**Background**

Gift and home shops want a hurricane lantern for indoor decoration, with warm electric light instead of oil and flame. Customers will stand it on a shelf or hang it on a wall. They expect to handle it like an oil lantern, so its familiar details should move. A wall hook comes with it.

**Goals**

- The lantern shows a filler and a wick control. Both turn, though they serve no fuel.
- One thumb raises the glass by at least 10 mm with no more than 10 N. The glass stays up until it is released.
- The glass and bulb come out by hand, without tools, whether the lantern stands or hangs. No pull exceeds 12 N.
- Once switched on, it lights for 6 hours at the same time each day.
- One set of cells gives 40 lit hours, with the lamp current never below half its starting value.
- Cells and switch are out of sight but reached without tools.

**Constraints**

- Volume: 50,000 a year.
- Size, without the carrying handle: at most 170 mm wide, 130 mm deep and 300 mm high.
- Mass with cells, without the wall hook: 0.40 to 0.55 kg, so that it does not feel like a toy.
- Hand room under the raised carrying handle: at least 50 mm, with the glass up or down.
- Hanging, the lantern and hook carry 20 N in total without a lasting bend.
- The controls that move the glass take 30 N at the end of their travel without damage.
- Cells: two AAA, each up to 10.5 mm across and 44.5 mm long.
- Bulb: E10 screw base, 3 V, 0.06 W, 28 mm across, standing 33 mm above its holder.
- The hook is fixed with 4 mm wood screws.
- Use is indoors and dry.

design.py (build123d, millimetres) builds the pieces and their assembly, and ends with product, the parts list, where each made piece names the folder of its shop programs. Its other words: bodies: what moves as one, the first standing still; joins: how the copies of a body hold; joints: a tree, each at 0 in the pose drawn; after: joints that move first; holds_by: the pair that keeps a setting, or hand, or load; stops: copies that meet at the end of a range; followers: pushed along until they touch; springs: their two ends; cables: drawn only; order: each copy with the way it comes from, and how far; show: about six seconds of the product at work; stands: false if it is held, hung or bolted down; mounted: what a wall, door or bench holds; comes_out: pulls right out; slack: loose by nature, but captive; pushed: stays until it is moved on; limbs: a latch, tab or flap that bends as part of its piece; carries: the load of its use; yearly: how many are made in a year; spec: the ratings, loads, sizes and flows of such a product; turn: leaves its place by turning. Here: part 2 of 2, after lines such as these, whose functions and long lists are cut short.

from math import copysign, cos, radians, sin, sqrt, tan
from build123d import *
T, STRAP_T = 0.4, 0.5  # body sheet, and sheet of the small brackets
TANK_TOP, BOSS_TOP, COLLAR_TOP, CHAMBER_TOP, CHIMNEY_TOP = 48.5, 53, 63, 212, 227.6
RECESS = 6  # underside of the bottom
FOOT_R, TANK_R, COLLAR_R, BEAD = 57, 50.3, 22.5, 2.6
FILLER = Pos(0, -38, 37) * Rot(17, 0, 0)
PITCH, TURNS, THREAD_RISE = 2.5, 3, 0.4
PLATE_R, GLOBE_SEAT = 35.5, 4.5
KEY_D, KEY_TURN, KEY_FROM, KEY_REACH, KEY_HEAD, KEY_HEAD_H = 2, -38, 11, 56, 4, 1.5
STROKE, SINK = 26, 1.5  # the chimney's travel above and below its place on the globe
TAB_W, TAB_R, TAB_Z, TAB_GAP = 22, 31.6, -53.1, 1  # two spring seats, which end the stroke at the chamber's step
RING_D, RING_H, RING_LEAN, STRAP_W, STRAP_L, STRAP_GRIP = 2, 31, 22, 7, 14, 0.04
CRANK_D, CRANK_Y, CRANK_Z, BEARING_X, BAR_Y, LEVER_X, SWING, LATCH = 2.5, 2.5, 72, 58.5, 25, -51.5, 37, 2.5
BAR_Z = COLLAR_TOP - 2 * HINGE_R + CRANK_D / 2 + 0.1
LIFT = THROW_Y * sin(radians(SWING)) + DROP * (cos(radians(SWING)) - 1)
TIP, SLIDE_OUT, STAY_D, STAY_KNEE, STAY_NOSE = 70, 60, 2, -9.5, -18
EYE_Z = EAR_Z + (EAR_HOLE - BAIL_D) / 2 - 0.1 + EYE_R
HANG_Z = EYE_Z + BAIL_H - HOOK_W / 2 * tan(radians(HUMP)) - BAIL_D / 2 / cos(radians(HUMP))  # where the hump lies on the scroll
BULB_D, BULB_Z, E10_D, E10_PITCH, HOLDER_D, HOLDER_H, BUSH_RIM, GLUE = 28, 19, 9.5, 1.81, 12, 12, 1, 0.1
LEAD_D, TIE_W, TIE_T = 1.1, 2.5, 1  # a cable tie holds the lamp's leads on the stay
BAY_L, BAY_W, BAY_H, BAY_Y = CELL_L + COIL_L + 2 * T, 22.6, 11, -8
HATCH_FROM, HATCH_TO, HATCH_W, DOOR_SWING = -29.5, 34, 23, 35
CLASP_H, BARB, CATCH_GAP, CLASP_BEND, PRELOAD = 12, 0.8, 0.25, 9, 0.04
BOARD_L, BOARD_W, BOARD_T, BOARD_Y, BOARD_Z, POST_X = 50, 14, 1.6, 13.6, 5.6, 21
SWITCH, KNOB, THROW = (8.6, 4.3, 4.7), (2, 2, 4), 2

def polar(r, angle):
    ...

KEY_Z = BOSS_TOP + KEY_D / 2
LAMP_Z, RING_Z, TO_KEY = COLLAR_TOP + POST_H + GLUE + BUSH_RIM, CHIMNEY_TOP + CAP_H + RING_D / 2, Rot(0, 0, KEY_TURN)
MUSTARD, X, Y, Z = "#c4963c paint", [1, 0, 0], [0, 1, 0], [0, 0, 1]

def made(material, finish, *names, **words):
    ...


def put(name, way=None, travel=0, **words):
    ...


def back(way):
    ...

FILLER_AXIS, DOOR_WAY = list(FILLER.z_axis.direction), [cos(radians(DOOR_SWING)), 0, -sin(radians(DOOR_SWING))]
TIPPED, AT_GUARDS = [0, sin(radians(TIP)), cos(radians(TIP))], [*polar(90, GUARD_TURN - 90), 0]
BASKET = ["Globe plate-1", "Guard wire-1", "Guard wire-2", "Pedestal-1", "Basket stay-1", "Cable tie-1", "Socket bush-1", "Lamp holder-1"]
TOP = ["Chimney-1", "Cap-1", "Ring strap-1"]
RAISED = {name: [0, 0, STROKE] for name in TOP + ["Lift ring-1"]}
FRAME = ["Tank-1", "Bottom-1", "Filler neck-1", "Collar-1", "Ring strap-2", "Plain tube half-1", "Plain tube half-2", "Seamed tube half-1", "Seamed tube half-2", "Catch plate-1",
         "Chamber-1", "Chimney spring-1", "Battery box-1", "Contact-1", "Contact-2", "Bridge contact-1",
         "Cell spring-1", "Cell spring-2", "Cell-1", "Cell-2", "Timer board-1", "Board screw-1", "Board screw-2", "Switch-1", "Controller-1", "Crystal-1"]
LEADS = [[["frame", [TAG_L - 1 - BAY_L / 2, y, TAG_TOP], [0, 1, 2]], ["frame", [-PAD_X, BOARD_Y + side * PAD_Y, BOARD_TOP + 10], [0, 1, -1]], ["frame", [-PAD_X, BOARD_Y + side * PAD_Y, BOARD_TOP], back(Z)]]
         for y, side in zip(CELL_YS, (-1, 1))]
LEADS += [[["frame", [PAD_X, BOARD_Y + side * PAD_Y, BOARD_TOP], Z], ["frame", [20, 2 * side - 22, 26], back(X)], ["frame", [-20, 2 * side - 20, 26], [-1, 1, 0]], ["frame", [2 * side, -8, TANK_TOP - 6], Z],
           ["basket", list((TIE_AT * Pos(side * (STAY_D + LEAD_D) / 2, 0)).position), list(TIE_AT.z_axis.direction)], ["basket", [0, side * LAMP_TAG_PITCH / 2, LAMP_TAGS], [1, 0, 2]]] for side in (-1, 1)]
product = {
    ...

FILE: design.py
    "pieces": {
        **made("steel DC01", MUSTARD, "Bottom", "Filler cap", "Collar", "Plain tube half", "Catch plate", "Chamber", "Cap", "Ring strap", "Pedestal"),
        **made("steel DC01", MUSTARD, "Tank", "Filler neck", "Seamed tube half", "Chimney", "Globe plate", set=True),
        **made("structural steel S355", MUSTARD, "Wick key", "Lift ring", "Guard wire", "Basket stay"),
        **made("structural steel S355", MUSTARD, "Bail", set=True),
        **made("structural steel S355", "black paint", "Wall hook"),
        **made("spring steel", MUSTARD, "Crank"),
        **made("spring steel", "zinc steel", "Chimney spring"),
        **made("spring steel", "nickel", "Cell spring"),
        **made("steel DC01", "nickel", "Contact", "Bridge contact", set=True),
        **made("ABS", "black plastic", "Battery box", "Battery door"),
        **made("ABS", "#e8dcc0 plastic", "Socket bush"),
        **made("FR4", "green", "Timer board"),
        "Globe": {"bought": "lantern glass 84 x 80", "finish": "clear", "material": "glass"},
        "Bulb": {"bought": "LED bulb E10 G28 3 V 0.06 W warm white", "finish": "clear", "material": "glass", "grams": 5,
                 "threads": [{"male": True, "d": E10_D, "pitch": E10_PITCH, "from": [0, 0, 0], "to": [0, 0, 3 - HOLDER_H]}]},
        "Lamp holder": {"bought": "lamp holder E10 with solder tags", "finish": "nickel", "material": "brass", "grams": 3,
                        "threads": [{"male": False, "d": E10_D, "pitch": E10_PITCH, "from": [0, 0, 0], "to": [0, 0, 3 - HOLDER_H]}]},
        "Switch": {"bought": "slide switch SPDT 12 V 0.1 A", "finish": "steel", "grams": 0.5},
        "Switch slider": {"bought": "slide switch SPDT 12 V 0.1 A", "finish": "black plastic", "grams": 0.1},
        "Controller": {"bought": "microcontroller SO-8 1.8-5.5 V", "finish": "black plastic", "grams": 0.1},
        "Crystal": {"bought": "crystal 32.768 kHz 3.2 x 1.5", "finish": "steel", "grams": 0.02},
        "Cable tie": {"bought": "cable tie 2.5 x 100", "finish": "black plastic", "material": "PA6", "grams": 0.1},
        "Cell": {"bought": "CELL AAA"},
        "Board screw": {"bought": "TAPPING 2.2x6.5"},
        "Wall screw": {"bought": "WOOD 4x25", "finish": "blackened steel"},
    },
    "bodies": {"hook": ["Wall hook-1", "Wall screw-1"], "bail": ["Bail-1"], "frame": FRAME, "crank": ["Crank-1"], "basket": BASKET, "glass": ["Globe-1"], "top": TOP, "ring": ["Lift ring-1"],
               "key": ["Wick key-1"], "filler": ["Filler cap-1"], "bulb": ["Bulb-1"], "slider": ["Switch slider-1"], "door": ["Battery door-1"]},

    "joins": [
        ["Tank-1", "Bottom-1", "stake"], ["Filler neck-1", "Tank-1", "stake"],  # rolled seams
        *[[f"Seamed tube half-{k}", f"Plain tube half-{k}", "stake"] for k in (1, 2)],  # folded seams
        *[[f"{kind} tube half-{k}", end, "weld"] for kind in ("Plain", "Seamed") for k in (1, 2) for end in ("Tank-1", "Chamber-1")],  # laser tacks
        ["Catch plate-1", "Seamed tube half-2", "weld"],  # laser spots through both shoulders of the tube into each tab
        ["Ring strap-1", "Cap-1", "weld"], ["Ring strap-2", "Tank-1", "weld"], ["Cap-1", "Chimney-1", "weld"], ["Collar-1", "Tank-1", "weld"], ["Pedestal-1", "Globe plate-1", "weld"],  # spot welds
        ["Basket stay-1", "Pedestal-1", "weld"], ["Guard wire-1", "Globe plate-1", "weld"], ["Guard wire-2", "Globe plate-1", "weld"],  # projection welds
        ["Socket bush-1", "Pedestal-1", "glue"], ["Lamp holder-1", "Socket bush-1", "glue"], ["Cable tie-1", "Basket stay-1", "tie"], ["Battery box-1", "Bottom-1", "snap"],
        *[[name, "Battery box-1", "stake"] for name in ("Contact-1", "Contact-2", "Bridge contact-1")],  # folded tags
        ["Cell spring-1", "Bridge contact-1", "solder"], ["Cell spring-2", "Contact-2", "solder"], ["Switch-1", "Timer board-1", "solder"],
        ["Controller-1", "Timer board-1", "solder"], ["Crystal-1", "Timer board-1", "solder"],
    ],
    "joints": [
        {"name": "sway", "type": "hinge", "on": "hook", "moves": "bail", "at": [0, 0, HANG_Z], "axis": X, "slack": True},
        {"name": "swing", "type": "hinge", "on": "bail", "moves": "frame", "at": [0, 0, EYE_Z], "axis": X, "slack": True},  # off the hook, the bail folds down either way
        {"name": "lever", "type": "turn-slide", "on": "frame", "moves": "crank", "at": [0, CRANK_Y, CRANK_Z], "axis": X, "range": {"turn": [0, SWING], "slide": [0, LATCH]},
         "after": {"lever.turn": SWING}, "holds_by": ["Catch plate-1", "Crank-1"]},
        # With the ring pulled, the basket tips back past its balance and hangs on its stay; the glass slides out, and the bulb stands free
        {"name": "globe", "type": "turn-slide", "on": "frame", "moves": "basket", "at": [0, BAR_Y, BAR_Z], "axis": Z, "about": back(X), "range": {"slide": [0, LIFT], "turn": [0, TIP]},
         "after": {"chimney": STROKE}, "holds_by": "hand"},
        {"name": "glass", "type": "slide", "on": "basket", "moves": "glass", "at": [0, 0, COLLAR_TOP + GLOBE_SEAT], "axis": Z, "range": [0, SLIDE_OUT], "after": {"globe.turn": TIP}, "comes_out": True,
         "holds_by": "hand"},  # let go, it slides back on to its seat
        {"name": "chimney", "type": "slide", "on": "frame", "moves": "top", "at": [0, 0, CHAMBER_TOP], "axis": Z, "range": [-SINK, STROKE]},
        {"name": "ring", "type": "hinge", "on": "top", "moves": "ring", "at": [0, 0, RING_Z], "axis": X, "range": [RING_LEAN - 92, RING_LEAN + 92], "holds_by": ["Ring strap-1", "Lift ring-1"]},
        {"name": "key", "type": "hinge", "on": "frame", "moves": "key", "at": [*polar(COLLAR_R, KEY_TURN), KEY_Z], "axis": [*polar(1, KEY_TURN), 0], "holds_by": ["Ring strap-2", "Wick key-1"]},  # an ornament: it turns and drives nothing
        {"name": "filler", "type": "screw", "on": "frame", "moves": "filler", "at": list(FILLER.position), "axis": FILLER_AXIS, "pitch": PITCH, "range": [0, 360 * TURNS], "comes_out": True},
        {"name": "bulb", "type": "screw", "on": "basket", "moves": "bulb", "at": [0, 0, LAMP_Z], "axis": Z, "pitch": E10_PITCH, "range": [0, 360 * 5], "comes_out": True},
        {"name": "switch", "type": "slide", "on": "frame", "moves": "slider", "at": [0, BOARD_Y, RECESS], "axis": X, "range": [-THROW, 0]},
        {"name": "door", "type": "turn-slide", "on": "frame", "moves": "door", "at": [HATCH_FROM, BAY_Y, RECESS], "axis": DOOR_WAY, "about": Y, "range": {"turn": [0, DOOR_SWING], "slide": [0, 6]},
         "after": {"clasp": CLASP_BEND, "door.turn": DOOR_SWING}, "comes_out": True, "holds_by": ["Battery door-1", "Battery box-1"]},
    ],
    "stops": [{"joint": "lever.turn", "at": SWING, "between": ["Crank-1", "Catch plate-1"]}, {"joint": "globe.turn", "at": TIP, "between": ["Basket stay-1", "Collar-1"]},
              *[{"joint": "chimney", "at": end, "between": ["Chimney-1", "Chamber-1"]} for end in (-SINK, STROKE)]],
    "limbs": [{"name": "clasp", "of": "Battery door-1", "box": [[HATCH_TO - 3.3, BAY_Y - 6.5, -4], [HATCH_TO + 1.5, BAY_Y + 6.5, CLASP_H - 2.5]],
               "at": [HATCH_TO - 1.8, BAY_Y, RECESS + CLASP_H - 2.5], "axis": Y, "range": [0, CLASP_BEND]}],
    "cables": [{"d": LEAD_D, "finish": colour, "through": lead} for lead, colour in zip(LEADS, ["red PVC", "black PVC"] * 2)],
    "followers": [{"joint": "globe.slide", "between": ["Globe plate-1", "Crank-1"], "pushed": True}, {"joint": "chimney", "between": ["Chimney-1", "Globe-1"], "toward": -1}],
    "springs": [{"copy": "Chimney spring-1", "from": ["top", [0, 0, CHIMNEY_TOP + TAB_Z]], "to": ["frame", [0, 0, CHAMBER_TOP - T]]}],
    "order": [
        put("Tank-1"), put("Filler neck-1", FILLER_AXIS, 20), put("Wick key-1", Z, 20), put("Ring strap-2", Z, 20), put("Collar-1", Z, 20),
        # On the bench: the plate's tab is curled round the crank in a die, before anything stands on the plate
        {"group": "cone", "steps": [put("Pedestal-1"), put("Basket stay-1", back(Z), 20)]},
        {"group": "lift", "steps": [put("Crank-1"), put("Catch plate-1", along="Crank-1"), put("Globe plate-1", Z, 20), put("@cone", path=[[0, 0, 25], [0, -5, 40]]),
                                    put("Guard wire-1", Z, 70), put("Guard wire-2", path=[[0, 0, 2.6], [80, -32, 50]])]},
        # On the bench: the chimney's ribs are embossed once it stands in the chamber, and the cap is welded on through its foot
        {"group": "chimney", "steps": [put("Chimney-1"), put("Chimney spring-1", Z, 60)]},
        {"group": "cap", "steps": [put("Cap-1"), put("Lift ring-1", Z, 20), put("Ring strap-1", path=[[0, 0, 5], [0, -30, 0]])]},
        {"group": "head", "steps": [put("Chamber-1"), put("@chimney", back(Z), 60), put("@cap", Z, 20)]},
        {"group": "left tube", "steps": [put("Seamed tube half-2"), put("Plain tube half-2", Y, 20)]},
        {"group": "right tube", "steps": [put("Seamed tube half-1"), put("Plain tube half-1", back(Y), 20)]},

        # In the jig: the left tube slides over the catch plate's tabs, the right one over the crank's end
        put("@lift", path=[[0, 0, 4], [0, -8, 30], [0, 0, 20]]), put("@left tube", back(X), 60), put("@head", X, 60), put("@right tube", X, 60), put("Bottom-1", back(Z), 20), put("Bail-1", Y, 30),
        # All forming and welding is done: the lantern is painted as one, and its joints are worked free. The filler cap is painted by itself
        {"group": "lamp", "steps": [put("Socket bush-1"), put("Lamp holder-1", Z, 20)]},
        put("@lamp", path=[[0, 0, 40], AT_GUARDS]), put("Cable tie-1", in_place="tied"), put("Bulb-1", path=[[0, 0, 30], AT_GUARDS], aside=RAISED),
        put("Globe-1", TIPPED, 100, turn={"at": [0, BAR_Y, BAR_Z], "axis": back(X), "angle": TIP}, aside=RAISED),  # into the tipped basket
        {"group": "bridge", "steps": [put("Bridge contact-1"), put("Cell spring-1", back(X), 10)]},
        {"group": "minus", "steps": [put("Contact-2"), put("Cell spring-2", X, 10)]},
        {"group": "board", "steps": [put("Timer board-1"), {"put": ["Switch-1", "Switch slider-1"], "from": back(Z), "travel": 10},
                                     {"put": ["Controller-1", "Crystal-1"], "from": Z, "travel": 10}]},
        {"group": "box", "steps": [put("Battery box-1"), put("Contact-1", back(Z), 25), put("@minus", back(Z), 25), put("@bridge", back(Z), 25), put("@board", Z, 20),
                                   {"put": ["Board screw-1", "Board screw-2"], "from": Z, "travel": 15}]},
        put("@box", back(Z), 30), {"put": ["Cell-1", "Cell-2"], "from": back(Z), "travel": 25},
        put("Battery door-1", DOOR_WAY, 30, turn={"at": [HATCH_FROM, 0, RECESS], "axis": Y, "angle": DOOR_SWING}),
        put("Filler cap-1", FILLER_AXIS, 12, lead=PITCH, at=list(FILLER.position)),
        put("Wall hook-1", path=[[0, -7.8, -17.5], [0, -6.2, -10.4], [0, 0, -10], [0, 60, 0]]), put("Wall screw-1", back(Y), 35),
    ],
    "show": [{"move": {"switch": -THROW}, "seconds": 0.2}, {"move": {"switch": 0}, "seconds": 0.2}, {"light": True, "seconds": 0.6}, {"move": {"lever.turn": SWING, "key": 180}, "seconds": 0.8},
             {"move": {"lever.slide": LATCH}, "seconds": 0.3}, {"move": {"lever.slide": 0}, "seconds": 0.3}, {"move": {"lever.turn": 0, "key": 0}, "seconds": 0.5}, {"move": {"chimney": STROKE}, "seconds": 0.4},
             {"move": {"globe.turn": TIP}, "seconds": 0.8}, {"move": {"glass": SLIDE_OUT}, "seconds": 0.6}, {"move": {"glass": 0}, "seconds": 0.6}, {"move": {"globe.turn": 0}, "seconds": 0.6}, {"move": {"chimney": 0}, "seconds": 0.3}],
    "carries": [{"on": ["Tank-1"], "newtons": 20}],
    "spec": {"size": [159, None, None], "grams": 650, "volts": 3, "watts": 0.06, "run_hours": 40,
             "work": [{"drive": "lever.turn", "by": "finger", "out": "globe.slide", "travel": 12}],
             "loads": [{"joint": "lever.turn", "newtons": 30}, {"joint": "chimney", "newtons": 30}]},
    "stands": False,
    "mounted": ["Wall hook-1", "Wall screw-1"],
}
